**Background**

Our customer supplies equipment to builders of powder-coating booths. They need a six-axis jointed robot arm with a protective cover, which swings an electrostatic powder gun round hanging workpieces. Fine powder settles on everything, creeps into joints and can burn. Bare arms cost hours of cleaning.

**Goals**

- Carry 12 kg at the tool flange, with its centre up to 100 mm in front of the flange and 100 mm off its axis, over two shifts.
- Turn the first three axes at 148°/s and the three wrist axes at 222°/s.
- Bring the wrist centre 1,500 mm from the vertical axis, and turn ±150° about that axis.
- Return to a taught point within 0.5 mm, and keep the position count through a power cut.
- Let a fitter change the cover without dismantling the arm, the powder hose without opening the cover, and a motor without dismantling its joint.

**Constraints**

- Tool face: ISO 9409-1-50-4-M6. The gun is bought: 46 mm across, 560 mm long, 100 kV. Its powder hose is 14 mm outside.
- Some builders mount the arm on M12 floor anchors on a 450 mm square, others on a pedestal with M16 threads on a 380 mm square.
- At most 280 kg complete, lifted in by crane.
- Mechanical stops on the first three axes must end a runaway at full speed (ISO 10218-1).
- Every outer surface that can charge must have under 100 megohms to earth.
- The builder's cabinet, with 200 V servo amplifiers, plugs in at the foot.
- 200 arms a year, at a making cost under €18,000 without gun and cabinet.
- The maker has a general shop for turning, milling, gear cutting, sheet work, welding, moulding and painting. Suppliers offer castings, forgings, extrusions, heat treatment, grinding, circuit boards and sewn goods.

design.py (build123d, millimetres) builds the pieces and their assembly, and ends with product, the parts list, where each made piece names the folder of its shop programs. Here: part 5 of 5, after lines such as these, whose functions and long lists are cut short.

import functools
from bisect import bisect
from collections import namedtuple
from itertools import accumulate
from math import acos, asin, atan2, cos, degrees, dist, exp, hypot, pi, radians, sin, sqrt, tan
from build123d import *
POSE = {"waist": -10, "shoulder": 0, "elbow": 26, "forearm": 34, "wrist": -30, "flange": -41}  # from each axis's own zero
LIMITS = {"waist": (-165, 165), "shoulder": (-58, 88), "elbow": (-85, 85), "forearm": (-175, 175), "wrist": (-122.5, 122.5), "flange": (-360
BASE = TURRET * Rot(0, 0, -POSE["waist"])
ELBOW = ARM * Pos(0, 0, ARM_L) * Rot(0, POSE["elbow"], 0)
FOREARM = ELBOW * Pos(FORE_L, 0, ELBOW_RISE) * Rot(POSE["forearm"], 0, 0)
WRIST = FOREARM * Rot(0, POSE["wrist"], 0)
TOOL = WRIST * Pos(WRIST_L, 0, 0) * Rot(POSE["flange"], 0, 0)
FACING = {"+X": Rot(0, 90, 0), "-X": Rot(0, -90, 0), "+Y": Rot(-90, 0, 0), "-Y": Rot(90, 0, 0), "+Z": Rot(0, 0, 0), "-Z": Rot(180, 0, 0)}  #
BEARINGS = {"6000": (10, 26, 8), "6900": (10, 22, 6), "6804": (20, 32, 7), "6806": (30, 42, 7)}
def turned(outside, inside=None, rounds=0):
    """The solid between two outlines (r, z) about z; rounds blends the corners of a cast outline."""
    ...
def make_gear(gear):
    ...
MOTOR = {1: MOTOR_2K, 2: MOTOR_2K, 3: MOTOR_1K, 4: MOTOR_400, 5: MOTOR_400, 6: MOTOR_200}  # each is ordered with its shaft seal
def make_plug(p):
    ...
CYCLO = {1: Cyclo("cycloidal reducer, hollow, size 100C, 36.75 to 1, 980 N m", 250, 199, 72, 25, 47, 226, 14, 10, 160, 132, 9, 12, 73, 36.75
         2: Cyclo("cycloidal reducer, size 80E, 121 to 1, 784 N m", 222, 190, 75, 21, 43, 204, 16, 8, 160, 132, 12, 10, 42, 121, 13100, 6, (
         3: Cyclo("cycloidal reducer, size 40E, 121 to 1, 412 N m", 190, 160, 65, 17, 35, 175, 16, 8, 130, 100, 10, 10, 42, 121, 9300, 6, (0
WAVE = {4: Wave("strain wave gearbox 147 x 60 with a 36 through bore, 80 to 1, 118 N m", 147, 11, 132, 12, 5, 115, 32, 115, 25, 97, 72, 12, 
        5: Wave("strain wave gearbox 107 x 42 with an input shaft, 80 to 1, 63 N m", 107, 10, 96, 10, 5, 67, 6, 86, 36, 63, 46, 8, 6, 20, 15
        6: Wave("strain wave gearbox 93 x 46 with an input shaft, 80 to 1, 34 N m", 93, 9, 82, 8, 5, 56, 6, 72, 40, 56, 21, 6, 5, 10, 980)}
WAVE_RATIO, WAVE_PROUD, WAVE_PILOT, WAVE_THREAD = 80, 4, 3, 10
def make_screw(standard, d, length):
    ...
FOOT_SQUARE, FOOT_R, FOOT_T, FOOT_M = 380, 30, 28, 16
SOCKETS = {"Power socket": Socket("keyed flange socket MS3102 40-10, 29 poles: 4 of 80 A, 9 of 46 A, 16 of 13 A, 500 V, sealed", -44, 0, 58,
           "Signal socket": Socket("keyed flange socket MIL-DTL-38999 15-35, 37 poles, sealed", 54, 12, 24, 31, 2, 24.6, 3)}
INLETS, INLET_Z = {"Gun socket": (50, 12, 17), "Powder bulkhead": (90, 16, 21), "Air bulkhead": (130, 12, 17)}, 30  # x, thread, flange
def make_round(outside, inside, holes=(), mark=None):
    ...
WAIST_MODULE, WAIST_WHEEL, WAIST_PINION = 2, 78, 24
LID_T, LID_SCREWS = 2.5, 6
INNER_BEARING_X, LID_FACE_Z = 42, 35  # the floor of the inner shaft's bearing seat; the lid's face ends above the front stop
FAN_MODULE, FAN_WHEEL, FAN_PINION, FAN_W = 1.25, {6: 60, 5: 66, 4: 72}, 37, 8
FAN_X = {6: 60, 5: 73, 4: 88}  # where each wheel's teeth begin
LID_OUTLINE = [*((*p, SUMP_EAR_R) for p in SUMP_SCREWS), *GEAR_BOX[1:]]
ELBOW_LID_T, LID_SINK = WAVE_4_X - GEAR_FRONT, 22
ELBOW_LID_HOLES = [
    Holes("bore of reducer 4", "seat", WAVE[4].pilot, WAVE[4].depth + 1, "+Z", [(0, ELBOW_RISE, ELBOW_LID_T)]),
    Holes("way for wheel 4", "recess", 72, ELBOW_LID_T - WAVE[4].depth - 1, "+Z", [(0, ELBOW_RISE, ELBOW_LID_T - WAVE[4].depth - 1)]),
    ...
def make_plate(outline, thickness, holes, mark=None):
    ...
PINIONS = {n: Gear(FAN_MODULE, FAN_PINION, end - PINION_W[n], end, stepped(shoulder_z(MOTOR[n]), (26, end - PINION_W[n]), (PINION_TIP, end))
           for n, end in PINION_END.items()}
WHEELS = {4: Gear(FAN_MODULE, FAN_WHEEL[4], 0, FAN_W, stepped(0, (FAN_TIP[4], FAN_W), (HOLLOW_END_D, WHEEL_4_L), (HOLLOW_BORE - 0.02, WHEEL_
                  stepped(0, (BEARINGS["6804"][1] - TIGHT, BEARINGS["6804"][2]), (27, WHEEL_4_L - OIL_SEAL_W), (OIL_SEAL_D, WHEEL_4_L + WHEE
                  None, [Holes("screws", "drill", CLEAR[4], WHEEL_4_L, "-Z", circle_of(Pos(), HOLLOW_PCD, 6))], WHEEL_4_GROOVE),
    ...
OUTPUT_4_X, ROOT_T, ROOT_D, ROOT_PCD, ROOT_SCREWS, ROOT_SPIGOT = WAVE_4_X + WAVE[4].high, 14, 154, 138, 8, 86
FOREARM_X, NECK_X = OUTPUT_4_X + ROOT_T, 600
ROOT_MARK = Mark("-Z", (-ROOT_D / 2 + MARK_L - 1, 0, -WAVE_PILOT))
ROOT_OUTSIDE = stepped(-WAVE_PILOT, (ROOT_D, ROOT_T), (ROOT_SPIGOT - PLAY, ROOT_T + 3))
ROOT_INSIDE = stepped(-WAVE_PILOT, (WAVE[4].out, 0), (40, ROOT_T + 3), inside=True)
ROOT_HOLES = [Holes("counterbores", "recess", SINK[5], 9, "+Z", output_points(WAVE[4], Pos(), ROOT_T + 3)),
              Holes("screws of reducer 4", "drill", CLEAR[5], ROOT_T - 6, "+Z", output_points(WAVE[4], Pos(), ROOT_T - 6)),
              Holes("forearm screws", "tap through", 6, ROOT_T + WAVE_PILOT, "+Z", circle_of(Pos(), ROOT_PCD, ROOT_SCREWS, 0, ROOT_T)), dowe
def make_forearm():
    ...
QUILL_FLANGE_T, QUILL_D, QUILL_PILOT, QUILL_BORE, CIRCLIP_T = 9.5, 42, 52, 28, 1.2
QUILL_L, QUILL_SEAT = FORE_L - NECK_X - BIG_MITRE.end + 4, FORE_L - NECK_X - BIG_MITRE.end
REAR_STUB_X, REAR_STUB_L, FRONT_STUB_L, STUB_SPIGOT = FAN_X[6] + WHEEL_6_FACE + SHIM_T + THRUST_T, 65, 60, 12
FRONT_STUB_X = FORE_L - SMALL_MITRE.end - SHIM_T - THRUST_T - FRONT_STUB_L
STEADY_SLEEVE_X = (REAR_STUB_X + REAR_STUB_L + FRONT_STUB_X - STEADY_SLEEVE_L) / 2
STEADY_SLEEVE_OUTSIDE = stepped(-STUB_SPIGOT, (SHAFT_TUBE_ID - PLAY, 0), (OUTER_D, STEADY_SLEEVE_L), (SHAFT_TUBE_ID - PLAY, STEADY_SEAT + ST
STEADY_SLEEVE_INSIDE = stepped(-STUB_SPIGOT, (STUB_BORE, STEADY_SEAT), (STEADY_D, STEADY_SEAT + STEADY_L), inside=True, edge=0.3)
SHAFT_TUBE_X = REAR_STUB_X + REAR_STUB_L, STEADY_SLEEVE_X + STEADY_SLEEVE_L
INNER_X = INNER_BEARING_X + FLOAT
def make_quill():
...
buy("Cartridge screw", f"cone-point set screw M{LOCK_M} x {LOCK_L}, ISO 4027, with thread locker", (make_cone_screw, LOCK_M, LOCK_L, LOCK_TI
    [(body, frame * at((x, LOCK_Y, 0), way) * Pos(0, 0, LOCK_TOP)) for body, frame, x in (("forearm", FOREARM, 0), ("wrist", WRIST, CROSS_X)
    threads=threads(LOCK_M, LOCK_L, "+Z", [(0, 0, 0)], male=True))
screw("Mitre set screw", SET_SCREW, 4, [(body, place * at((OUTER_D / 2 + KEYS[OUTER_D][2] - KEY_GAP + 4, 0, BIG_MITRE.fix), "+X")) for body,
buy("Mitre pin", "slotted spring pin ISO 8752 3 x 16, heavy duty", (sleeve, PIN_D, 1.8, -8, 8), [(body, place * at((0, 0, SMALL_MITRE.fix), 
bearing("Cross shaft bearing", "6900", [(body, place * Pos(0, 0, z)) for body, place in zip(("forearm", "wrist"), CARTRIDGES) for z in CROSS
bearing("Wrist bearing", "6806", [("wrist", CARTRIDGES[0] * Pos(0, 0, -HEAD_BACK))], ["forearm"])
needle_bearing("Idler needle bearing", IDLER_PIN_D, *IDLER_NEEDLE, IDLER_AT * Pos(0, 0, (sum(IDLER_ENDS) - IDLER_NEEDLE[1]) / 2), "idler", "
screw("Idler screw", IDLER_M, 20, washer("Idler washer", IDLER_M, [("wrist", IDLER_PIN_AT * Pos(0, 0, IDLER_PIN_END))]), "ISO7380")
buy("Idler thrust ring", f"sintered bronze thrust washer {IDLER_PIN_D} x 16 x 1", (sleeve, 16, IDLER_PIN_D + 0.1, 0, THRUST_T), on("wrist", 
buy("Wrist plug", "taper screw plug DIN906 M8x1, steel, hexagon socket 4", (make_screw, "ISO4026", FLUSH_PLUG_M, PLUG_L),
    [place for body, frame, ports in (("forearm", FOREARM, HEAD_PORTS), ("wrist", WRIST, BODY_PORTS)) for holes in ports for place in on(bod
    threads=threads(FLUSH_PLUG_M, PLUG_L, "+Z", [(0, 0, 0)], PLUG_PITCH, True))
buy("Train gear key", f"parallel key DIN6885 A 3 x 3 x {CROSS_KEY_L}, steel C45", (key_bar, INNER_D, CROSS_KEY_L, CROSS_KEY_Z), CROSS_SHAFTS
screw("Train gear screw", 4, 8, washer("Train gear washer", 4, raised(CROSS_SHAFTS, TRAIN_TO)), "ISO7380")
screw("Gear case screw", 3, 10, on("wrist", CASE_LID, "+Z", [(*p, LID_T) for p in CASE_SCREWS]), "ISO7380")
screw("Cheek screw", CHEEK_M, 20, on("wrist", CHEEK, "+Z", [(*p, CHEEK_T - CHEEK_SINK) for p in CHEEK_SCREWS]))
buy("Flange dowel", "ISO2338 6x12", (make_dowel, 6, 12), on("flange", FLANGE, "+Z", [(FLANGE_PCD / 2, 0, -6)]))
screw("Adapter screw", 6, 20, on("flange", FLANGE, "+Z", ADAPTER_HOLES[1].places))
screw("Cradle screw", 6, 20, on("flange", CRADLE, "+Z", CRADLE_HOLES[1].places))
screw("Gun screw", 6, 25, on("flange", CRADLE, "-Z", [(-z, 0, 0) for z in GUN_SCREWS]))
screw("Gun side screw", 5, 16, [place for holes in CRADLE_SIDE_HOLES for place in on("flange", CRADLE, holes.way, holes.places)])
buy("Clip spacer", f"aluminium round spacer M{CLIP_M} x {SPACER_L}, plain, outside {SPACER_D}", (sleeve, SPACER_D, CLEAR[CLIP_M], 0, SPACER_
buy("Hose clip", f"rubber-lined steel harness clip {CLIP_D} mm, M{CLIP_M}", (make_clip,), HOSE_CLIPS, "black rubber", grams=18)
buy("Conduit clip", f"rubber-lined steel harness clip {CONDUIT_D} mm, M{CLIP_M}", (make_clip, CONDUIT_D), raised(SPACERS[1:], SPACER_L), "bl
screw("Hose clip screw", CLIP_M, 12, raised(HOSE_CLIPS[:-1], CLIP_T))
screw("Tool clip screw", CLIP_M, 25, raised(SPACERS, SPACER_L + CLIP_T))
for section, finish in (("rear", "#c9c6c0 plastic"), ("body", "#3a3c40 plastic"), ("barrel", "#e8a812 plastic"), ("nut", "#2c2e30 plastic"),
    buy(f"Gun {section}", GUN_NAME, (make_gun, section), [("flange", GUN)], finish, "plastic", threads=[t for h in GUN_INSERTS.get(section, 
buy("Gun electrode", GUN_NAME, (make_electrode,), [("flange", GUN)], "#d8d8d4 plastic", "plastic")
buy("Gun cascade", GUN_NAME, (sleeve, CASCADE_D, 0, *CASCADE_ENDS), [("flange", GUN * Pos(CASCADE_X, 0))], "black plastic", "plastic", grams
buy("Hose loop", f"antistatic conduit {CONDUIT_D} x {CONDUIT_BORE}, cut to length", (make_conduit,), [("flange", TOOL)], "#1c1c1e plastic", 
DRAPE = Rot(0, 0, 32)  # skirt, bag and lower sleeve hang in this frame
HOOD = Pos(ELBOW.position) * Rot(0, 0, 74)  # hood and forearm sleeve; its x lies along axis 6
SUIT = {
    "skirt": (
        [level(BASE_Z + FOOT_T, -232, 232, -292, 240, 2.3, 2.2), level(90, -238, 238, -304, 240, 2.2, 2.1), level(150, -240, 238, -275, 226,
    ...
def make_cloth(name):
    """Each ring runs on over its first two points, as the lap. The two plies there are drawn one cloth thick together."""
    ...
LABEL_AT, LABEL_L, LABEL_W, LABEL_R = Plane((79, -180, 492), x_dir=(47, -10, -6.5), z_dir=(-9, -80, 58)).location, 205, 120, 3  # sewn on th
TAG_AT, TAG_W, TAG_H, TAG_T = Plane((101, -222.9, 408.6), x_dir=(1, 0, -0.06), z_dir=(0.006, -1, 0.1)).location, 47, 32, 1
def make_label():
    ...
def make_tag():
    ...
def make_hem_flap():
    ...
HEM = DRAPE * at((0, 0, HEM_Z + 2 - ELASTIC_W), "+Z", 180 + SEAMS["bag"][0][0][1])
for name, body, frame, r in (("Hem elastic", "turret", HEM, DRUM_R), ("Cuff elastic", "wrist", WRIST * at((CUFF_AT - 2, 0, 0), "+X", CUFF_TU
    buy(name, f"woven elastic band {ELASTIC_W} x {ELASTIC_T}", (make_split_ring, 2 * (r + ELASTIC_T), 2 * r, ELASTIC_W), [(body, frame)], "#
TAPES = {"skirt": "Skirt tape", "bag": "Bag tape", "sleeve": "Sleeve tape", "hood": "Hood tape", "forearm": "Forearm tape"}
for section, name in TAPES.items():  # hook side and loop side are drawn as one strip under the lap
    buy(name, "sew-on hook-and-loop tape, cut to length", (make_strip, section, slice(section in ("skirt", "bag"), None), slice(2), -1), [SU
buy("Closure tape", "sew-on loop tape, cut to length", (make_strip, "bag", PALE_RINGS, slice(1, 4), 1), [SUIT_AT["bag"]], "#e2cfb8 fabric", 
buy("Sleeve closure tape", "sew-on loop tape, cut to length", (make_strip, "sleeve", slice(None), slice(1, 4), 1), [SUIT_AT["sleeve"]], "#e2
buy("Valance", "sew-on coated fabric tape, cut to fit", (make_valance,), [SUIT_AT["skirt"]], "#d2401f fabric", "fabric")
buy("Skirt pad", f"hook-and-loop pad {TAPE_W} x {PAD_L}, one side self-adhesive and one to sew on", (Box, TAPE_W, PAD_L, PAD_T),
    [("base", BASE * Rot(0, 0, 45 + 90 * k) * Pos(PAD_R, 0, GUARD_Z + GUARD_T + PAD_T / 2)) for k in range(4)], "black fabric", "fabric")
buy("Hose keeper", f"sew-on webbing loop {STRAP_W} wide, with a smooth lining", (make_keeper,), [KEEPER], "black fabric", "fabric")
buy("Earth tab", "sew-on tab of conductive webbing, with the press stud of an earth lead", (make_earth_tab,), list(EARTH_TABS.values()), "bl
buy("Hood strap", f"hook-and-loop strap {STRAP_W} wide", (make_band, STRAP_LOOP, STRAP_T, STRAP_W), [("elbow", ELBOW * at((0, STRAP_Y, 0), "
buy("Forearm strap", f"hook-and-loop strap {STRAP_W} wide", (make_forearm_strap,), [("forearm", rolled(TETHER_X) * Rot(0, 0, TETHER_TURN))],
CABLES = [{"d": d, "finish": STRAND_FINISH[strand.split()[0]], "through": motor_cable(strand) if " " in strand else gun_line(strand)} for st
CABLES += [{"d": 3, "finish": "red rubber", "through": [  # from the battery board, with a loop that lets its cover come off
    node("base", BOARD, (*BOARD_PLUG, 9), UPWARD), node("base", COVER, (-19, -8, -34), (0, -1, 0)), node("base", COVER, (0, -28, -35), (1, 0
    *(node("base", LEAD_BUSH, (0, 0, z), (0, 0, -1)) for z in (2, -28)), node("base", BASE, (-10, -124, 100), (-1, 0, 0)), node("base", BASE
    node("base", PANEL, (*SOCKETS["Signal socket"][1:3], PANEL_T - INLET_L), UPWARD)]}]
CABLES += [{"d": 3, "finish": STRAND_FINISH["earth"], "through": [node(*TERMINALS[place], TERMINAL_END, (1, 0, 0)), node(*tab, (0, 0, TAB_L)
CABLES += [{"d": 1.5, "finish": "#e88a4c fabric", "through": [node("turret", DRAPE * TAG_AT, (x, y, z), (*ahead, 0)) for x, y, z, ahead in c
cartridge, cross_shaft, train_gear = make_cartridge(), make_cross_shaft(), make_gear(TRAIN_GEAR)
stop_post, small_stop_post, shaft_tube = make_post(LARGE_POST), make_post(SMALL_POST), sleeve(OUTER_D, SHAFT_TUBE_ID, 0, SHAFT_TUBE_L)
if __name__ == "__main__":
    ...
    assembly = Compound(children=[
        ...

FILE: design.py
        ELBOW_LID * make_plate(LID_OUTLINE, ELBOW_LID_T, ELBOW_LID_HOLES),  # Elbow lid-1
        ROTOR[4] * make_gear(PINIONS[4]),  # Long pinion-1
        ROTOR[5] * make_gear(PINIONS[5]),  # Middle pinion-1
        ROTOR[6] * make_gear(PINIONS[6]),  # Short pinion-1
        shafts(FAN_X[4]) * make_gear(WHEELS[4]),  # Reducer wheel-1
        shafts(FAN_X[5]) * make_gear(WHEELS[5]),  # Outer wheel-1
        shafts(FAN_X[6]) * make_gear(WHEELS[6]),  # Inner wheel-1
        rolled(OUTPUT_4_X) * make_round(ROOT_OUTSIDE, ROOT_INSIDE, ROOT_HOLES, ROOT_MARK),  # Root flange-1
        rolled(FOREARM_X) * make_forearm(),  # Forearm-1
        rolled(NECK_X) * make_quill(),  # Bearing tube-1
        rolled(NECK_X + QUILL_FLANGE_T) * make_neck_shim(),  # Neck shim-1
        shafts(REAR_STUB_X) * make_rear_stub(),  # Rear stub-1
        *[shafts(x) * shaft_tube for x in SHAFT_TUBE_X],  # Shaft tube
        shafts(STEADY_SLEEVE_X) * turned(STEADY_SLEEVE_OUTSIDE, STEADY_SLEEVE_INSIDE),  # Steady sleeve-1
        shafts(FRONT_STUB_X) * make_front_stub(),  # Front stub-1
        shafts(INNER_X) * make_inner_shaft(),  # Inner shaft-1
        FOREARM * make_head(),  # Wrist head-1
        WRIST * make_body(),  # Wrist body-1
        CHEEK * make_plate(CHEEK_OUTLINE, CHEEK_T, CHEEK_HOLES, CHEEK_MARK),  # Drive cheek-1

        CASE_LID * make_case_sheet(LID_T),  # Gear case lid-1
        CASE_LID * Pos(0, 0, -CASE_GASKET_T) * make_case_sheet(CASE_GASKET_T, CASE_POCKET),  # Gear case gasket-1
        *[place * cartridge for place in CARTRIDGES],  # Cartridge
        *[place * cross_shaft for place in CROSS],  # Cross shaft
        *[place * train_gear for place in CROSS],  # Train gear
        IDLER_AT * make_gear(IDLER),  # Idler-1
        IDLER_PIN_AT * make_idler_pin(),  # Idler pin-1
        FLANGE * make_round(FLANGE_OUTSIDE, FLANGE_INSIDE, FLANGE_HOLES, FLANGE_MARK),  # Tool flange-1
        FLANGE * make_adapter(),  # Gun adapter-1
        CRADLE * make_cradle(),  # Gun cradle-1
        DRAPE * make_cloth("skirt"),  # Skirt-1
        DRAPE * make_cloth("bag"),  # Shoulder bag-1
        HEM * make_hem_flap(),  # Hem flap-1
        DRAPE * make_cloth("sleeve"),  # Lower sleeve-1
        HOOD * make_cloth("hood"),  # Hood-1
        HOOD * make_cloth("forearm"),  # Forearm sleeve-1
        DRAPE * LABEL_AT * make_label(),  # Label-1
        DRAPE * TAG_AT * make_tag(),  # Tag-1
        *fitted("Large motor case"),  # Large motor case
        *fitted("Large motor stator"),  # Large motor stator
        *fitted("Large motor rotor"),  # Large motor rotor
        *fitted("Large motor bearing"),  # Large motor bearing
        *fitted("Large motor brake"),  # Large motor brake
        *fitted("Large motor encoder"),  # Large motor encoder
        *fitted("Elbow motor case"),  # Elbow motor case
        *fitted("Elbow motor stator"),  # Elbow motor stator
        *fitted("Elbow motor rotor"),  # Elbow motor rotor
        *fitted("Elbow motor bearing"),  # Elbow motor bearing
        *fitted("Elbow motor brake"),  # Elbow motor brake
        *fitted("Elbow motor encoder"),  # Elbow motor encoder
        *fitted("Wrist motor case"),  # Wrist motor case
        *fitted("Wrist motor stator"),  # Wrist motor stator
        *fitted("Wrist motor rotor"),  # Wrist motor rotor
        *fitted("Wrist motor bearing"),  # Wrist motor bearing
        *fitted("Wrist motor brake"),  # Wrist motor brake
        *fitted("Wrist motor encoder"),  # Wrist motor encoder
        *fitted("Small motor case"),  # Small motor case
        *fitted("Small motor stator"),  # Small motor stator
        *fitted("Small motor rotor"),  # Small motor rotor
        *fitted("Small motor bearing"),  # Small motor bearing
        *fitted("Small motor brake"),  # Small motor brake
        *fitted("Small motor encoder"),  # Small motor encoder
        *fitted("Large power plug"),  # Large power plug
        *fitted("Large encoder plug"),  # Large encoder plug
        *fitted("Small power plug"),  # Small power plug
        *fitted("Small encoder plug"),  # Small encoder plug
        *fitted("Large motor screw"),  # Large motor screw
        *fitted("Wrist motor screw"),  # Wrist motor screw
        *fitted("Large motor O-ring"),  # Large motor O-ring
        *fitted("Wrist motor O-ring"),  # Wrist motor O-ring
        *fitted("Reducer 1 case"),  # Reducer 1 case
        *fitted("Reducer 1 bearing"),  # Reducer 1 bearing
        *fitted("Reducer 1 output"),  # Reducer 1 output
        *fitted("Reducer 1 input"),  # Reducer 1 input
        *fitted("Reducer 1 O-ring"),  # Reducer 1 O-ring
        *fitted("Reducer 1 flange screw"),  # Reducer 1 flange screw
        *fitted("Reducer 1 output screw"),  # Reducer 1 output screw
        *fitted("Reducer 2 case"),  # Reducer 2 case
        *fitted("Reducer 2 bearing"),  # Reducer 2 bearing
        *fitted("Reducer 2 output"),  # Reducer 2 output
        *fitted("Reducer 2 input"),  # Reducer 2 input
        *fitted("Reducer 2 O-ring"),  # Reducer 2 O-ring
        *fitted("Reducer 2 flange screw"),  # Reducer 2 flange screw
        *fitted("Reducer 2 washer"),  # Reducer 2 washer
        *fitted("Reducer 2 output screw"),  # Reducer 2 output screw
        *fitted("Reducer 3 case"),  # Reducer 3 case
        *fitted("Reducer 3 bearing"),  # Reducer 3 bearing
        *fitted("Reducer 3 output"),  # Reducer 3 output
        *fitted("Reducer 3 input"),  # Reducer 3 input
        *fitted("Reducer 3 O-ring"),  # Reducer 3 O-ring
        *fitted("Reducer 3 flange screw"),  # Reducer 3 flange screw
        *fitted("Reducer 3 washer"),  # Reducer 3 washer
        *fitted("Reducer 3 output screw"),  # Reducer 3 output screw
        *fitted("Reducer 4 case"),  # Reducer 4 case
        *fitted("Reducer 4 output"),  # Reducer 4 output
        *fitted("Reducer 4 input"),  # Reducer 4 input
        *fitted("Reducer 4 flange screw"),  # Reducer 4 flange screw
        *fitted("Reducer 4 output screw"),  # Reducer 4 output screw
        *fitted("Reducer 5 case"),  # Reducer 5 case
        *fitted("Reducer 5 output"),  # Reducer 5 output
        *fitted("Reducer 5 input"),  # Reducer 5 input
        *fitted("Reducer 5 flange screw"),  # Reducer 5 flange screw
        *fitted("Reducer 5 output screw"),  # Reducer 5 output screw
        *fitted("Reducer 6 case"),  # Reducer 6 case
        *fitted("Reducer 6 output"),  # Reducer 6 output
        *fitted("Reducer 6 input"),  # Reducer 6 input
        *fitted("Reducer 6 flange screw"),  # Reducer 6 flange screw
        *fitted("Reducer 6 output screw"),  # Reducer 6 output screw
        *fitted("Waist dowel"),  # Waist dowel
        *fitted("Reducer dowel"),  # Reducer dowel
        *fitted("Gearbox dowel"),  # Gearbox dowel
        *fitted("Base dowel"),  # Base dowel
        *fitted("Base washer"),  # Base washer
        *fitted("Base screw"),  # Base screw
        *fitted("Cable tube screw"),  # Cable tube screw
        *fitted("Cable tube O-ring"),  # Cable tube O-ring
        *fitted("Carrier O-ring"),  # Carrier O-ring
        *fitted("Drain plug"),  # Drain plug
        *fitted("Waist buffer"),  # Waist buffer
        *fitted("Stop pin screw"),  # Stop pin screw
        *fitted("Guard pillar"),  # Guard pillar
        *fitted("Guard screw"),  # Guard screw
        *fitted("Connector plate screw"),  # Connector plate screw
        *fitted("Battery cover screw"),  # Battery cover screw
        *fitted("Lead grommet"),  # Lead grommet
        *fitted("Power socket"),  # Power socket
        *fitted("Power socket screw"),  # Power socket screw
        *fitted("Signal socket"),  # Signal socket
        *fitted("Signal socket screw"),  # Signal socket screw
        *fitted("Coupling angle screw"),  # Coupling angle screw
        *fitted("Gun socket"),  # Gun socket
        *fitted("Gun socket nut"),  # Gun socket nut
        *fitted("Air bulkhead"),  # Air bulkhead
        *fitted("Air bulkhead nut"),  # Air bulkhead nut
        *fitted("Powder bulkhead"),  # Powder bulkhead
        *fitted("Powder bulkhead nut"),  # Powder bulkhead nut
        *fitted("Earth stud"),  # Earth stud
        *fitted("Earth washer"),  # Earth washer
        *fitted("Earth nut"),  # Earth nut
        *fitted("Earth terminal"),  # Earth terminal
        *fitted("Earth screw"),  # Earth screw
        *fitted("Standoff"),  # Standoff
        *fitted("Standoff screw"),  # Standoff screw
        *fitted("Board screw"),  # Board screw
        *fitted("Stop dog screw"),  # Stop dog screw
        *fitted("Centre gear screw"),  # Centre gear screw
        *fitted("Input gear screw"),  # Input gear screw
        *fitted("Pinion 1 washer"),  # Pinion 1 washer
        *fitted("Pinion 1 screw"),  # Pinion 1 screw
        *fitted("Lip seal"),  # Lip seal
        *fitted("Plug ring"),  # Plug ring
        *fitted("Grease plug"),  # Grease plug
        *fitted("Vent plug"),  # Vent plug
        *fitted("Buffer"),  # Buffer
        *fitted("Stop post screw"),  # Stop post screw
        *fitted("Small buffer"),  # Small buffer
        *fitted("Small stop post screw"),  # Small stop post screw
        *fitted("Harness clip"),  # Harness clip
        *fitted("Harness clip screw"),  # Harness clip screw
        *fitted("Base clip screw"),  # Base clip screw
        *fitted("Hose post stud"),  # Hose post stud
        *fitted("Arm lid screw"),  # Arm lid screw
        *fitted("Pinion washer"),  # Pinion washer
        *fitted("Pinion 4 screw"),  # Pinion 4 screw
        *fitted("Pinion 5 screw"),  # Pinion 5 screw
        *fitted("Pinion 6 screw"),  # Pinion 6 screw
        *fitted("Lid dowel"),  # Lid dowel
        *fitted("Elbow lid screw"),  # Elbow lid screw
        *fitted("Wheel 4 screw"),  # Wheel 4 screw
        *fitted("Root screw"),  # Root screw
        *fitted("Neck screw"),  # Neck screw
        *fitted("Neck washer"),  # Neck washer
        *fitted("Neck dowel"),  # Neck dowel
        *fitted("Link dowel"),  # Link dowel
        *fitted("Inner shaft bearing outer ring"),  # Inner shaft bearing outer ring
        *fitted("Inner shaft bearing inner ring"),  # Inner shaft bearing inner ring
        *fitted("Outer shaft bearing outer ring"),  # Outer shaft bearing outer ring
        *fitted("Outer shaft bearing inner ring"),  # Outer shaft bearing inner ring
        *fitted("Inner shaft needle bearing cup"),  # Inner shaft needle bearing cup
        *fitted("Inner shaft needle bearing needles"),  # Inner shaft needle bearing needles
        *fitted("Shaft circlip"),  # Shaft circlip
        *fitted("Bore circlip"),  # Bore circlip
        *fitted("Shim"),  # Shim
        *fitted("Thrust ring"),  # Thrust ring
        *fitted("Steady bush"),  # Steady bush
        *fitted("Outer shaft seal"),  # Outer shaft seal
        *fitted("Inner shaft seal"),  # Inner shaft seal
        *fitted("Wheel 4 O-ring"),  # Wheel 4 O-ring
        *fitted("Wheel 6 O-ring"),  # Wheel 6 O-ring
        *fitted("Wheel 5 key"),  # Wheel 5 key
        *fitted("Wheel 6 pin"),  # Wheel 6 pin
        *fitted("Large mitre gear"),  # Large mitre gear
        *fitted("Small mitre gear"),  # Small mitre gear
        *fitted("Mitre key"),  # Mitre key
        *fitted("Mitre shim"),  # Mitre shim
        *fitted("Cartridge shim"),  # Cartridge shim
        *fitted("Cartridge screw"),  # Cartridge screw
        *fitted("Mitre set screw"),  # Mitre set screw
        *fitted("Mitre pin"),  # Mitre pin
        *fitted("Cross shaft bearing outer ring"),  # Cross shaft bearing outer ring
        *fitted("Cross shaft bearing inner ring"),  # Cross shaft bearing inner ring
        *fitted("Wrist bearing outer ring"),  # Wrist bearing outer ring
        *fitted("Wrist bearing inner ring"),  # Wrist bearing inner ring
        *fitted("Idler needle bearing cup"),  # Idler needle bearing cup
        *fitted("Idler needle bearing needles"),  # Idler needle bearing needles
        *fitted("Idler thrust ring"),  # Idler thrust ring
        *fitted("Idler washer"),  # Idler washer
        *fitted("Idler screw"),  # Idler screw
        *fitted("Wrist plug"),  # Wrist plug
        *fitted("Train gear key"),  # Train gear key
        *fitted("Train gear washer"),  # Train gear washer
        *fitted("Train gear screw"),  # Train gear screw
        *fitted("Gear case screw"),  # Gear case screw
        *fitted("Cheek screw"),  # Cheek screw
        *fitted("Flange dowel"),  # Flange dowel
        *fitted("Adapter screw"),  # Adapter screw
        *fitted("Cradle screw"),  # Cradle screw
        *fitted("Gun screw"),  # Gun screw
        *fitted("Gun side screw"),  # Gun side screw
        *fitted("Clip spacer"),  # Clip spacer
        *fitted("Hose clip"),  # Hose clip
        *fitted("Conduit clip"),  # Conduit clip
        *fitted("Hose clip screw"),  # Hose clip screw
        *fitted("Tool clip screw"),  # Tool clip screw
        *fitted("Gun rear"),  # Gun rear
        *fitted("Gun body"),  # Gun body
        *fitted("Gun barrel"),  # Gun barrel
        *fitted("Gun nut"),  # Gun nut
        *fitted("Gun nozzle"),  # Gun nozzle
        *fitted("Gun electrode"),  # Gun electrode
        *fitted("Gun cascade"),  # Gun cascade
        *fitted("Hose loop"),  # Hose loop
        *fitted("Hem elastic"),  # Hem elastic
        *fitted("Cuff elastic"),  # Cuff elastic
        *fitted("Hood strap"),  # Hood strap
        *fitted("Forearm strap"),  # Forearm strap
        *fitted("Skirt tape"),  # Skirt tape
        *fitted("Valance"),  # Valance
        *fitted("Skirt pad"),  # Skirt pad
        *fitted("Bag tape"),  # Bag tape
        *fitted("Closure tape"),  # Closure tape
        *fitted("Sleeve closure tape"),  # Sleeve closure tape
        *fitted("Sleeve tape"),  # Sleeve tape
        *fitted("Hood tape"),  # Hood tape
        *fitted("Forearm tape"),  # Forearm tape
        *fitted("Hose keeper"),  # Hose keeper
        *fitted("Earth tab"),  # Earth tab
    ])

    IRON, CAST_AL, PLATE_AL, GEAR_STEEL, SHAFT_STEEL, MILD = "ductile iron", "aluminium A356", "aluminium 6061-T6", "case-hardening steel 16MnCr5", "alloy steel 42CrMo4", "mild steel S235"
    PAINT, RED = "#d9d8d0 paint", "#d2401f fabric"
    MADE = {  # name: material, finish, body of each copy
        "Floor plate": (MILD, PAINT, "base"), "Base": (IRON, PAINT, "base"), "Connector plate": ("stainless steel 304", "stainless steel", "base"),
        "Connector gasket": ("rubber NBR", "black rubber", "base"), "Battery board": ("FR4", "green plastic", "base"), "Cable tube": ("steel C45", "bright steel", "base"),
        "Stop post": (SHAFT_STEEL, "bright steel", *(body for body, _ in LARGE_STOPS)), "Small stop post": (SHAFT_STEEL, "bright steel", *(body for body, _ in SMALL_STOPS)),
        "Coupling angle": (MILD, "zinc steel", "base"), "Battery cover": ("stainless steel 304", "stainless steel", "base"), "Battery gasket": ("rubber NBR", "black rubber", "base"),
        "Tube liner": ("acetal (POM)", "white plastic", "base"), "Stop pin": ("structural steel S355", "zinc steel", "base"), "Waist guard": ("aluminium 5052-H32", PAINT, "base", "base"),
        "Hose post": (PLATE_AL, "aluminium", *(body for body, _ in HOSE_POSTS)),
        "Turret": (IRON, PAINT, "turret"), "Stop dog": ("structural steel S355", "zinc steel", "turret"), "Centre gear": (GEAR_STEEL, "bright steel", "input 1"), "Waist pinion": (GEAR_STEEL, "bright steel", "rotor 1"),
        "Lower arm": (CAST_AL, PAINT, "arm"), "Shoulder lid": ("aluminium 5052-H32", PAINT, "arm"), "Upper lid": ("aluminium 5052-H32", PAINT, "arm"),
        "Elbow housing": (CAST_AL, PAINT, "elbow"), "Elbow lid": (PLATE_AL, PAINT, "elbow"),
        "Long pinion": (GEAR_STEEL, "bright steel", "rotor 4"), "Middle pinion": (GEAR_STEEL, "bright steel", "rotor 5"), "Short pinion": (GEAR_STEEL, "bright steel", "rotor 6"),
        "Reducer wheel": (GEAR_STEEL, "bright steel", "input 4"), "Outer wheel": (GEAR_STEEL, "bright steel", "outer shaft"), "Inner wheel": (GEAR_STEEL, "bright steel", "inner shaft"),
        "Root flange": (PLATE_AL, "aluminium", "forearm"), "Forearm": (CAST_AL, PAINT, "forearm"), "Bearing tube": (PLATE_AL, "aluminium", "forearm"), "Neck shim": ("stainless steel 304", "stainless steel", "forearm"),
        "Rear stub": ("structural steel S355", "bright steel", "outer shaft"), "Shaft tube": ("structural steel S355", "bright steel", "outer shaft", "outer shaft"),
        "Steady sleeve": ("structural steel S355", "bright steel", "outer shaft"), "Front stub": ("structural steel S355", "bright steel", "outer shaft"),
        "Inner shaft": ("hardened shaft steel", "bright steel", "inner shaft"), "Wrist head": (CAST_AL, PAINT, "forearm"), "Wrist body": (CAST_AL, PAINT, "wrist"), "Drive cheek": (PLATE_AL, PAINT, "wrist"),
        "Gear case lid": ("aluminium 5052-H32", PAINT, "wrist"), "Gear case gasket": ("rubber NBR", "black rubber", "wrist"), "Cartridge": ("steel C45", "bright steel", "forearm", "wrist"),
        "Cross shaft": (SHAFT_STEEL, "bright steel", "cross shaft 1", "cross shaft 2"), "Train gear": (GEAR_STEEL, "bright steel", "cross shaft 1", "cross shaft 2"), "Idler": (GEAR_STEEL, "bright steel", "idler"),
        "Idler pin": (GEAR_STEEL, "bright steel", "wrist"), "Tool flange": ("steel C45", "zinc steel", "flange"), "Gun adapter": (PLATE_AL, "#e6e2d4 paint", "flange"), "Gun cradle": (PLATE_AL, "#e6e2d4 paint", "flange"),
        "Skirt": ("fabric", RED, "base"), "Shoulder bag": ("fabric", RED, "turret"), "Lower sleeve": ("fabric", RED, "arm"), "Hood": ("fabric", RED, "elbow"), "Forearm sleeve": ("fabric", RED, "forearm"),
        "Hem flap": ("fabric", RED, "turret"), "Label": ("fabric", "#c4c0c0 fabric", "turret"), "Tag": ("fabric", "#ece6dc fabric", "turret"),
    }
    SECTIONS = dict(zip(SUIT, ("Skirt", "Shoulder bag", "Lower sleeve", "Hood", "Forearm sleeve")))
    bodies = {"base": []}
    for name, owners in [(name, row[2:]) for name, row in MADE.items()] + [(name, [body for body, _ in part.places]) for name, part in BOUGHT.items()]:
        for k, body in enumerate(owners, 1):
            bodies.setdefault(body, []).append(f"{name}-{k}")

    def way(frame, sign=1):
        return [round(sign * c, 6) for c in frame.z_axis.direction]

    def point(frame, *p):
        return [round(c, 4) for c in (frame * Pos(*p or (0, 0, 0))).position]

    def every(name):
        return [f"{name}-{k + 1}" for k in range(len(BOUGHT[name].places))]

    def put(what, frame=None, travel=0):
        """A step of the assembly; it comes along the frame's z, or against it if the travel is negative."""
        return {"put": [what] if isinstance(what, str) else what, **({"from": way(frame, 1 if travel > 0 else -1), "travel": abs(travel)} if frame else {})}

    def fit(name, *numbers, travel=None):
        """Bought copies that go in side by side along their own z; a screw travels its length."""
        part = BOUGHT[name]
        return put([f"{name}-{k}" for k in numbers] or every(name), part.places[numbers[0] - 1 if numbers else 0][1], travel or (part.sizes[2] + 2 if part.make is make_screw else 12))

    def key(name, shaft, travel):
        return {"put": [name], "path": [[round(c, 4) for c in move] for move in (shaft.x_axis.direction * 3, shaft.z_axis.direction * travel)]}

    def group(name, *steps):
        return {"group": name, "steps": list(steps)}

    def rings(name, k=1):
        return [f"{name} outer ring-{k}", f"{name} inner ring-{k}"]

    def motor(n, *parts):
        kind, k = next((kind, axes.index(n) + 1) for kind, axes in MOTOR_KINDS.items() if n in axes)
        return [f"{kind} {part}-{k}" for part in parts or ("case", "stator", "rotor", "brake", "encoder")] + [f"{kind} bearing-{2 * k - j}" for j in (0, 1) if not parts]

    def reducer(n):
        return [f"Reducer {n} {part}-1" for part in ("case", "output", "input")[:2 if n in (2, 3) else 3]] + (every(f"Reducer {n} bearing") if n in CYCLO else [])

    def o_ring(name, k=1):
        return {"put": [f"{name} O-ring-{k}"], "in_place": "opened"}

    def stop(k):
        return [put(f"Stop post-{k}", LARGE_STOPS[k - 1][1], 50), fit("Buffer", k, travel=40), fit("Stop post screw", k, travel=100)]

    def small_stop(k):
        return [put(f"Small stop post-{k}", SMALL_STOPS[k - 1][1], 40), fit("Small buffer", k, travel=30), fit("Small stop post screw", k, travel=80)]

    def each(name, *numbers, travel=None):
        return [fit(name, k, travel=travel) for k in numbers]

    def plugs(*numbers):
        return [fit("Plug ring", *numbers), fit("Grease plug", *numbers)]

    def lid_screws():
        """The elbow lid's two top screws are brought down in front of their holes, behind the wrist."""
        screws = every("Elbow lid screw")
        return [put(screws[:3] + screws[5:], AXIS_4, 60), {"put": screws[3:5], "path": [way(AXIS_4, 60), way(ELBOW, 60)]}]

    def cartridge_group(k):
        return group(f"cartridge {k}", put(f"Cross shaft-{k}"), put(rings("Cross shaft bearing", 2 * k - 1), CROSS[k - 1], -25), put(f"Cartridge-{k}", CROSS[k - 1], 45),
                     put(rings("Cross shaft bearing", 2 * k), CROSS[k - 1], 25), fit("Small mitre gear", k + 1, travel=-15), fit("Mitre pin", k + 1, travel=20))

    def set_cartridge(k):
        return [fit("Cartridge shim", k, travel=25), put(f"@cartridge {k}", CARTRIDGES[k - 1], 60), *each("Cartridge screw", 2 * k - 1, 2 * k, travel=25)]

    AXIS_4, SIDE, AXIS_5 = shafts(0), HOUSING[2], HOUSING[5]
    order = [
        group("connector plate", put("Connector plate-1"), *(step for name in SOCKETS for step in (fit(name, travel=20), fit(f"{name} screw")))),
        group("battery cover", put("Battery cover-1"), fit("Standoff"), fit("Standoff screw"), put("Battery board-1", BOARD, 20), fit("Board screw")),
        group("coupling angle", put("Coupling angle-1"), *(step for name in INLETS for step in (fit(name, travel=20), fit(f"{name} nut", travel=16))), fit("Earth terminal", 4), fit("Earth screw", 3)),
        group("base", put("Base-1"), put("Stop pin-1", BASE, 90), fit("Stop pin screw", travel=22), fit("Waist buffer", travel=45), fit("Drain plug"), fit("Carrier O-ring"), fit("Lead grommet", travel=50),
              fit("Earth stud"), fit("Earth washer", 1, travel=15), fit("Earth terminal", 1, travel=15), fit("Earth nut", travel=15)),
        group("lower arm", put("Lower arm-1"), *stop(3), *small_stop(3)),
        group("cable tube", put("Cable tube-1"), o_ring("Cable tube"), put("Tube liner-1", BASE, 190)),
        group("reducer 1", put(reducer(1)), fit("Waist dowel", travel=55), o_ring("Reducer 1"), put("Centre gear-1", BASE, 20), fit("Centre gear screw")),

        group("waist", put("Turret-1"), put("@reducer 1", BASE, -70), fit("Reducer 1 flange screw"), put("Stop dog-1", BASE, -30), fit("Stop dog screw"), put("@base", BASE, -60),
              fit("Reducer 1 output screw"), put("@cable tube", BASE, -300), fit("Cable tube screw"), fit("Lip seal", travel=20), *each("Harness clip", 6, 7), fit("Base clip screw")),
        group("motor 1", put(motor(1)), o_ring("Large motor"), put("Waist pinion-1", MOUNT[1], 60), fit("Pinion 1 washer", travel=20), fit("Pinion 1 screw")),
        *(group(f"reducer {n}", put(reducer(n)), fit("Reducer dowel", n - 1, travel=-45), o_ring(f"Reducer {n}")) for n in (2, 3)),
        *(group(f"motor {n}", put(motor(n)), o_ring("Large motor", n), put(f"Reducer {n} input-1", MOUNT[n], 60), fit("Input gear screw", n - 1, travel=70)) for n in (2, 3)),
        *(group(f"motor {n}", put(motor(n)), o_ring("Wrist motor", n - 3), put(f"{name} pinion-1", MOUNT[n], 35), fit("Pinion washer", n - 3), fit(f"Pinion {n} screw")) for n, name in ((4, "Long"), (5, "Middle"), (6, "Short"))),
        group("elbow", put("Elbow housing-1"), put("@reducer 3", HOUSING[3], -70), fit("Reducer 3 flange screw"), put("@motor 3", MOUNT[3], -110), fit("Large motor screw", 9, 10, 11, 12), *plugs(5, 6),
              *small_stop(1), *small_stop(2), fit("Earth terminal", 3), fit("Earth screw", 2), put(rings("Inner shaft bearing"), AXIS_4, 70), fit("Lid dowel")),
        group("outer shaft", put("Steady sleeve-1"), put("Shaft tube-1", AXIS_4, -20), put("Shaft tube-2", AXIS_4, 20), put("Steady bush-1", AXIS_4, 320),
              put("Rear stub-1", AXIS_4, -20), put("Front stub-1", AXIS_4, 20),
              put(["Inner shaft needle bearing cup-1", "Inner shaft needle bearing needles-1"], AXIS_4, 15), *(put(rings("Outer shaft bearing", k), AXIS_4, 35) for k in (2, 3))),
        group("inner shaft", put("Inner shaft-1"), fit("Small mitre gear", 1, travel=-20), fit("Mitre pin", 1, travel=20), fit("Shim", 2, travel=-740), fit("Thrust ring", 2, travel=-740)),
        group("inner wheel", put("Inner wheel-1"), fit("Wheel 6 O-ring"), fit("Shim", 1), fit("Thrust ring", 1), fit("Inner shaft seal")),
        group("shafts", put("Bearing tube-1"), put("@outer shaft", AXIS_4, 720), fit("Bore circlip", travel=20), key("Mitre key-1", SHAFT_MITRES, -20), fit("Large mitre gear", 1, travel=-25),
              fit("Mitre set screw", 1), put("@inner shaft", AXIS_4, 760), fit("Neck dowel", travel=20)),
        group("reducer wheel", put("Reducer wheel-1"), put(rings("Outer shaft bearing"), AXIS_4, -15), fit("Outer shaft seal", travel=15), o_ring("Wheel 4")),
        group("reducer 4", put(reducer(4)), fit("Gearbox dowel", 1, travel=-40)),
        group("reducer 5", put(reducer(5)), fit("Gearbox dowel", 2, travel=-15), fit("Mitre shim", travel=-20), key("Mitre key-2", MITRE_5, -20), fit("Large mitre gear", 2, travel=-20), fit("Mitre set screw", 2)),
        group("reducer 6", put(reducer(6)), fit("Gearbox dowel", 3, travel=-15), fit("Small mitre gear", 4, travel=-20), fit("Mitre pin", 4, travel=20)),
        cartridge_group(1), cartridge_group(2),
        group("wrist", put("Wrist body-1"), put(rings("Wrist bearing"), CARTRIDGES[0], 30), put("@reducer 6", FLANGE, 40), fit("Reducer 6 flange screw"), *set_cartridge(2),
              put("Tool flange-1", FLANGE, 20), fit("Reducer 6 output screw"), fit("Flange dowel"), fit("Link dowel", 2), *each("Wrist plug", 3, 4, 5, 6)),
        group("idler", put("Idler-1"), put(["Idler needle bearing cup-1", "Idler needle bearing needles-1"], IDLER_AT, 15)),
        group("forearm", put("Elbow lid-1"), *plugs(7, 8), fit("Plug ring", 9), fit("Vent plug"), put("@reducer 4", AXIS_4, 50), fit("Reducer 4 flange screw"), put("@reducer wheel", AXIS_4, -20), fit("Wheel 4 screw"),
              put("Root flange-1", AXIS_4, 20), fit("Reducer 4 output screw"), fit("Link dowel", 1), put("Forearm-1", AXIS_4, 20), fit("Root screw"), put("@shafts", AXIS_4, 580),
              fit("Shaft circlip", 2, travel=-50), key("Wheel 5 key-1", AXIS_4, -60), put("Outer wheel-1", AXIS_4, -50), fit("Shaft circlip", 1, travel=-35),
              put("@inner wheel", AXIS_4, -30), fit("Wheel 6 pin", travel=25), put("Neck shim-1", AXIS_4, 200), put("Wrist head-1", AXIS_4, 200), fit("Neck washer"), fit("Neck screw"),
              *each("Wrist plug", 1, 2), put("@reducer 5", AXIS_5, 40), fit("Reducer 5 flange screw"),
              put("@wrist", AXIS_5, -150), *set_cartridge(1), *(key(f"Train gear key-{k + 1}", CROSS[k], 30) for k in (0, 1)),
              put(["Train gear-1", "Train gear-2"], CROSS[0], 25), fit("Train gear washer"), fit("Train gear screw"),
              put("Idler pin-1", IDLER_AT, 25), fit("Idler thrust ring", 1, travel=25), put("@idler", IDLER_AT, 25), fit("Idler thrust ring", 2), fit("Idler washer"), fit("Idler screw"),
              put("Gear case gasket-1", CASE_LID, 10), put("Gear case lid-1", CASE_LID, 10), fit("Gear case screw"), put("Drive cheek-1", AXIS_5, 20), fit("Reducer 5 output screw"), fit("Cheek screw")),
        group("upper arm", put("@elbow"), put("@forearm", AXIS_4, 80), *lid_screws(), *(put(f"@motor {n}", AXIS_4, -80) for n in (4, 5, 6)), fit("Wrist motor screw")),
        put("Floor plate-1"), fit("Base dowel", travel=20), put("@waist", BASE, 40), fit("Base washer"), fit("Base screw"),
        fit("Guard pillar"), *(put(f"Waist guard-{k}", place * FACING["+X"], 200) for k, place in enumerate(GUARDS, 1)), fit("Guard screw"), put("@motor 1", BASE, 80), fit("Large motor screw", 1, 2, 3, 4), *plugs(1, 2),
        put("@reducer 2", SIDE, -70), fit("Reducer 2 flange screw"), put("@motor 2", SIDE, 110), fit("Large motor screw", 5, 6, 7, 8), *plugs(3, 4), *stop(1), *stop(2), fit("Earth terminal", 2), fit("Earth screw", 1),
        put("@lower arm", SIDE, -50), fit("Reducer 2 washer", travel=60), fit("Reducer 2 output screw"), put("@upper arm", SIDE, 60), fit("Reducer 3 washer", travel=60), fit("Reducer 3 output screw"),
        put("@coupling angle", BASE, 20), fit("Coupling angle screw"), put(["Shoulder lid-1", "Upper lid-1"], SIDE, -20), fit("Arm lid screw"),
        put("Connector gasket-1", PANEL, 10), put("@connector plate", PANEL, 40), fit("Connector plate screw"), fit("Harness clip", 1, 2, 3, 4, 5, travel=10), fit("Harness clip screw"),
        put("Battery gasket-1", COVER, 10), put("@battery cover", COVER, 40), fit("Battery cover screw"), fit("Hose post stud"), put(["Hose post-1", "Hose post-2"], SIDE, 20),
        *(fit(name, k + 1, travel=10) for name, part in BOUGHT.items() if part.make is make_plug for k in range(len(part.places))),
        put("Gun adapter-1", FLANGE, 20), fit("Adapter screw", travel=60), fit("Link dowel", 3, 4), put("Gun cradle-1", FLANGE, 20), fit("Cradle screw"),
        put([f"Gun {part}-1" for part in (*GUN_ENDS, "electrode", "cascade")], FLANGE, 50), fit("Gun screw"), *each("Gun side screw", 1, 2),
        fit("Earth washer", 2), fit("Earth terminal", 5), fit("Earth screw", 4), put("Hose loop-1", GUN, 25), fit("Skirt pad", travel=5),
        # The suit is sewn beforehand, with its tapes, straps, tabs, flap, keeper, label and tag. Open along its closure, it is wrapped round the arm, and then pressed shut.
        *each("Earth tab", 1, 2, 3, travel=-10), *({"put": [f"{name}-1"], "in_place": "opened"} for name in (*TAPES.values(), "Valance", "Hem elastic", "Hood strap", "Forearm strap", "Cuff elastic", *SECTIONS.values(), "Hem flap", "Closure tape", "Sleeve closure tape")),
        fit("Hose keeper"), put("Label-1", DRAPE * LABEL_AT, 60), put("Tag-1", DRAPE * TAG_AT, 30),
        fit("Clip spacer"), *each("Hose clip", 1, 2, 3, 4), put("Conduit clip-1", GUN, -25), *each("Hose clip screw", 1, 2, 3), fit("Tool clip screw"),
    ]

    PRESSED = [("Inner shaft bearing outer ring-1", "Elbow housing-1"), ("Outer shaft bearing outer ring-1", "Reducer wheel-1"), *((f"Outer shaft bearing inner ring-{k}", "Front stub-1") for k in (2, 3)),
               *((f"Cross shaft bearing inner ring-{k}", f"Cross shaft-{(k + 1) // 2}") for k in (1, 2, 3, 4)),
               ("Outer shaft seal-1", "Reducer wheel-1"), ("Inner shaft seal-1", "Inner wheel-1"), ("Steady bush-1", "Steady sleeve-1"),
               ("Neck dowel-1", "Bearing tube-1"), *zip(every("Link dowel"), (f"{name}-1" for name, places in LINK_DOWELS.items() for _ in places)),
               ("Wrist bearing outer ring-1", "Wrist body-1"), ("Tube liner-1", "Cable tube-1"), ("Lead grommet-1", "Base-1"),
               *zip((copy for name in CASE_DOWELS for copy in every(name)), (f"Reducer {n} case-1" for n, c in (CYCLO | WAVE).items() for _ in c.dowel_gaps)),
               ("Inner shaft needle bearing cup-1", "Front stub-1"), ("Idler needle bearing cup-1", "Idler-1"), ("Lip seal-1", "Turret-1"),
               *((dowel, "Floor plate-1") for dowel in every("Base dowel")), *((dowel, "Elbow housing-1") for dowel in every("Lid dowel")), ("Flange dowel-1", "Tool flange-1"),
               ("Wheel 6 pin-1", "Inner shaft-1"), *zip(every("Mitre pin"), every("Small mitre gear"))]

    def hinge(name, fixed, moves, frame, **more):
        return {"name": name, "type": "hinge", "on": fixed, "moves": moves, "at": point(frame), "axis": way(frame), **more}

    def axis(name, fixed, moves, frame):
        return hinge(name, fixed, moves, frame, range=[limit - POSE[name] for limit in LIMITS[name]])

    def couple(follows, drive, ratio, follower, driver, **more):
        return {"follows": follows, "drive": drive, "ratio": ratio, "between": [follower, driver], **more}

    def drive(joint, n, rated, peak, speed, **more):
        return {"joint": joint, "by": motor(n, "stator", "rotor"), "rated": rated, "peak": peak, "speed": speed, "brake": True, **more}

    FAN_RATIO = {n: -teeth / FAN_PINION for n, teeth in FAN_WHEEL.items()}
    product = {
        "name": "Six-axis powder spraying robot in a dust suit",
        "yearly": 200,
        "stands": False,
        "mounted": ["Floor plate-1"],
        "pieces": {**{name: {"folder": name.lower().replace(" ", "_"), "material": row[0], "finish": row[1]} for name, row in MADE.items()}, **{name: part.entry for name, part in BOUGHT.items()}},
        "bodies": bodies,
        # The elbow lid, the flanges of the strain wave gearboxes and both ends of the forearm are closed on anaerobic flange sealant, which has no thickness here
        "joins": [*([a, b, "press"] for a, b in PRESSED), *([copy, "Rear stub-1", "snap"] for copy in every("Shaft circlip")), ["Bore circlip-1", "Bearing tube-1", "snap"], ["Hose loop-1", "Gun rear-1", "snap"],
                  # The outer shaft is TIG welded all round in a jig and straightened; its journals are ground afterwards, between centres.
                  *([f"{name}-1", f"Shaft tube-{k}", "weld"] for k, stub in ((1, "Rear stub"), (2, "Front stub")) for name in (stub, "Steady sleeve")),
                  *([copy, f"{post}-{k}", "glue"] for buffer, post in (("Buffer", "Stop post"), ("Small buffer", "Small stop post"), ("Waist buffer", "Stop pin")) for k, copy in enumerate(every(buffer), 1)),
                  *([pad, f"Waist guard-{k}", "glue"] for pad, k in zip(every("Skirt pad"), (1, 2, 2, 1))), *([copy, "Skirt-1", "sew"] for copy in (*every("Skirt pad"), "Valance-1")), ["Hem flap-1", "Hem elastic-1", "sew"],
                  # The two elastic bands grip by their stretch and the straps by their hook-and-loop ends; none of them is knotted
                  ["Hem elastic-1", "Turret-1", "tie"], ["Hood strap-1", "Elbow motor case-1", "tie"], ["Forearm strap-1", "Forearm-1", "tie"], ["Cuff elastic-1", "Reducer 6 case-1", "tie"],
                  *([f"{name}-1", "Shoulder bag-1", "sew"] for name in ("Hem elastic", "Label", "Closure tape", "Tag", "Lower sleeve")),
                  *([f"{name}-1", "Hood-1", "sew"] for name in ("Lower sleeve", "Hood strap", "Forearm sleeve")),
                  *([f"{name}-1", "Forearm sleeve-1", "sew"] for name in ("Cuff elastic", "Forearm strap")), ["Sleeve closure tape-1", "Lower sleeve-1", "sew"],
                  *([f"{TAPES[section]}-1", f"{name}-1", "sew"] for section, name in SECTIONS.items()),
                  *([f"{a}-1", f"{b}-1", "sew"] for a, b in (("Bag tape", "Sleeve tape"), ("Sleeve tape", "Hood tape"), ("Hood tape", "Forearm tape"), ("Forearm tape", "Cuff elastic"))),
                  *([copy, f"{name}-1", "sew"] for copy, name in zip(every("Hose keeper") + every("Earth tab"), ("Forearm sleeve", "Skirt", "Shoulder bag", "Hood"))),
                  ],
        "joints": [axis("waist", "base", "turret", HOUSING[1]), axis("shoulder", "turret", "arm", HOUSING[2]), axis("elbow", "arm", "elbow", HOUSING[3]),
                   axis("forearm", "elbow", "forearm", HOUSING[4]), axis("wrist", "forearm", "wrist", HOUSING[5]), axis("flange", "wrist", "flange", HOUSING[6]),
                   *(hinge(f"rotor {n}", MOTOR_LINK[n], f"rotor {n}", MOUNT[n]) for n in MOTOR), *(hinge(f"input {n}", LINKS[n][0], f"input {n}", HOUSING[n]) for n in (1, 4, 5, 6)),
                   hinge("outer shaft", "forearm", "outer shaft", shafts(NECK_X + QUILL_SEAT)), hinge("inner shaft", "elbow", "inner shaft", shafts(INNER_BEARING_X + BEARINGS["6000"][2])),
                   *(hinge(f"cross shaft {k}", link, f"cross shaft {k}", CROSS[k - 1] * Pos(0, 0, CARTRIDGE_FROM)) for k, link in ((1, "forearm"), (2, "wrist"))),
                   hinge("idler", "wrist", "idler", IDLER_AT * Pos(0, 0, TRAIN_FROM))],
        # The wrist is a differential. Rotor 5 follows the outer shaft plus the forearm's angle, the inner shaft follows cross shaft 1 plus the forearm's angle,
        # and cross shaft 1 follows the idler plus the wrist's angle; the controller adds these second terms, and each couple here has only its first
        "couples": [couple("input 1", "waist", CYCLO[1].ratio, "Reducer 1 input-1", "Reducer 1 output-1", unit=True), couple("rotor 1", "input 1", WAIST_WHEEL / WAIST_PINION, "Waist pinion-1", "Centre gear-1"),
                    *(couple(f"rotor {n}", joint, CYCLO[n].ratio, f"Reducer {n} input-1", f"Reducer {n} output-1", unit=True) for n, joint in ((2, "shoulder"), (3, "elbow"))),
                    *(couple(f"input {n}", joint, -WAVE_RATIO, f"Reducer {n} input-1", f"Reducer {n} output-1", unit=True) for n, joint in ((4, "forearm"), (5, "wrist"), (6, "flange"))),
                    couple("rotor 4", "input 4", FAN_RATIO[4], "Long pinion-1", "Reducer wheel-1"),
                    couple("outer shaft", "input 5", 1, "Large mitre gear-1", "Large mitre gear-2"), couple("rotor 5", "outer shaft", FAN_RATIO[5], "Middle pinion-1", "Outer wheel-1"),
                    couple("cross shaft 2", "input 6", -1, "Small mitre gear-3", "Small mitre gear-4"), couple("idler", "cross shaft 2", -1, "Idler-1", "Train gear-2"),
                    couple("cross shaft 1", "idler", -1, "Train gear-1", "Idler-1"), couple("inner shaft", "cross shaft 1", 1, "Small mitre gear-1", "Small mitre gear-2"),
                    couple("rotor 6", "inner shaft", FAN_RATIO[6], "Short pinion-1", "Inner wheel-1")],
        # Motors 1 to 3 reach these speeds at 3000 rpm, motors 4 to 6 at 5760, 5280 and 4800 of their 6000 rpm. The motor of the flange turns with the forearm as well as with the wrist
        "drives": [drive("waist", 1, 900, 2200, 148), drive("shoulder", 2, 780, 1950, 148), drive("elbow", 3, 400, 1000, 148),
                   drive("forearm", 4, 76, 170, 222), drive("wrist", 5, 60, 130, 222, **{"with": "forearm"}), drive("flange", 6, 30, 70, 222, **{"with": "wrist"})],
        "tools": [{"on": "Tool flange-1", "at": point(TOOL), "payload_kg": 12}],
        # Bag and hood fold too as the arm moves, but each is drawn stiff on one link, and only the two sleeves follow two links
        "slings": [["Lower sleeve-1", "turret", "elbow"], ["Sleeve tape-1", "turret", "elbow"], ["Sleeve closure tape-1", "turret", "elbow"], ["Forearm sleeve-1", "elbow", "wrist"], ["Forearm tape-1", "elbow", "wrist"]],
        # The loose cloth gives way, with what is sewn to it, as the links move under it.
        "bends": [*([f"{cloth}-1", "Lower arm-1"] for cloth in ("Shoulder bag", "Label", "Bag tape", "Closure tape", "Hood", "Hood tape")),
                  ["Shoulder bag-1", "Harness clip-2"], ["Shoulder bag-1", "Harness clip screw-2"],
                  *([cloth, f"{name}-3"] for cloth in ("Hood-1", "Hood tape-1") for name in ("Harness clip", "Harness clip screw")),
                  *([cloth, copy] for cloth in ("Forearm sleeve-1", "Forearm tape-1")
                    for copy in ("Tool flange-1", "Reducer 6 output-1", *every("Reducer 6 output screw"), *bodies["input 6"], *bodies["cross shaft 2"], *bodies["idler"]))],

        # Supply, from the cabinet through the connector plate. Its stop relay opens two contactors in the 280 V bus, drops the brakes, and cuts the gun's 24 V and its powder valve.
        # Each rail has its fuse or breaker in the cabinet, and each amplifier its current limit. The motors' heat, about 150 W in spraying, leaves through the castings and 3 m2 of thin cloth.
        # 200 V three-phase from six servo amplifiers: motors 1 and 2 take 11 A (33 A peak) on 4 x 4 mm2, motor 3 takes 5.5 A (17 A) on 4 x 2.5 mm2 ("power 1" to "power 3");
        #   motors 4 and 5 take 2.8 A (8.4 A), motor 6 takes 1.6 A (4.8 A), each on 4 x 0.75 mm2 ("power 4" to "power 6"). The fourth core earths the motor and the casting under it.
        #   In the power socket the phases of motors 1 to 3 have the nine 46 A contacts and the earth cores the 80 A ones; motors 4 to 6, the six brakes and their return have the sixteen of 13 A.
        # 24 V, 5 A from the cabinet's supply, through six brake outputs: 0.8 A for each large brake and 0.3 A for each small one, on one more pair in each power cable.
        # 5 V, 0.2 A an axis from each amplifier: the encoder, its RS-485 pair and the winding's thermistor, in "encoder 1" to "encoder 6".
        # 3.6 V, 0.3 mA from the cell on the battery board, behind 220 ohms and a diode: it keeps the turn counts, through the lead to the signal socket and one pair in each encoder cable.
        # 24 V, 1 A from the gun's controller: the 100 kV cascade, through "gun". The powder hose and the rinse air tube run beside it.
        # Earth leads bond the skirt to the earth stud, the bag to the turret, the hood to the elbow, and the gun's cradle to the coupling angle, which the gun cable's earth core reaches. The sleeves are sewn to bag and hood.
        # A lead in the cabinet's cable earths the stud in the base, and with it the plates that are screwed on; like the cabinet it is left out
        "cables": CABLES,
        "order": order,
        "show": [{"move": {"waist": -25, "shoulder": 10, "elbow": -16, "wrist": 25}, "seconds": 1.2},
                 {"move": {"waist": 30, "forearm": -30, "flange": 25}, "seconds": 1.2},
                 {"move": {"waist": -25, "shoulder": -10, "elbow": 12, "forearm": 15, "wrist": 3, "flange": -25}, "seconds": 1.4},
                 {"move": {"waist": -85, "shoulder": 0, "elbow": 0}, "seconds": 1},
                 {"move": {"waist": 85}, "seconds": 2},
                 {"move": {"waist": 0, "forearm": 0, "wrist": 0, "flange": 0}, "seconds": 1.4}],
        "spec": {"grams": 245000, "mates": [["Tool flange-1", f"PCD {FLANGE_PCD}"], ["Base-1", f"holes {FOOT_SQUARE}"]],  # the mass is an estimate: 200 kg of arm, 40 of floor plate, 5 of suit and gun
                 "flows": [{"of": "air", "bar": 1, "in": point(GUN, 0, 0, GUN_ENDS["rear"][1] - 25), "out": point(GUN, 0, 3.5, GUN_ENDS["nozzle"][0] + 4)}]},  # it carries the powder through the gun
    }
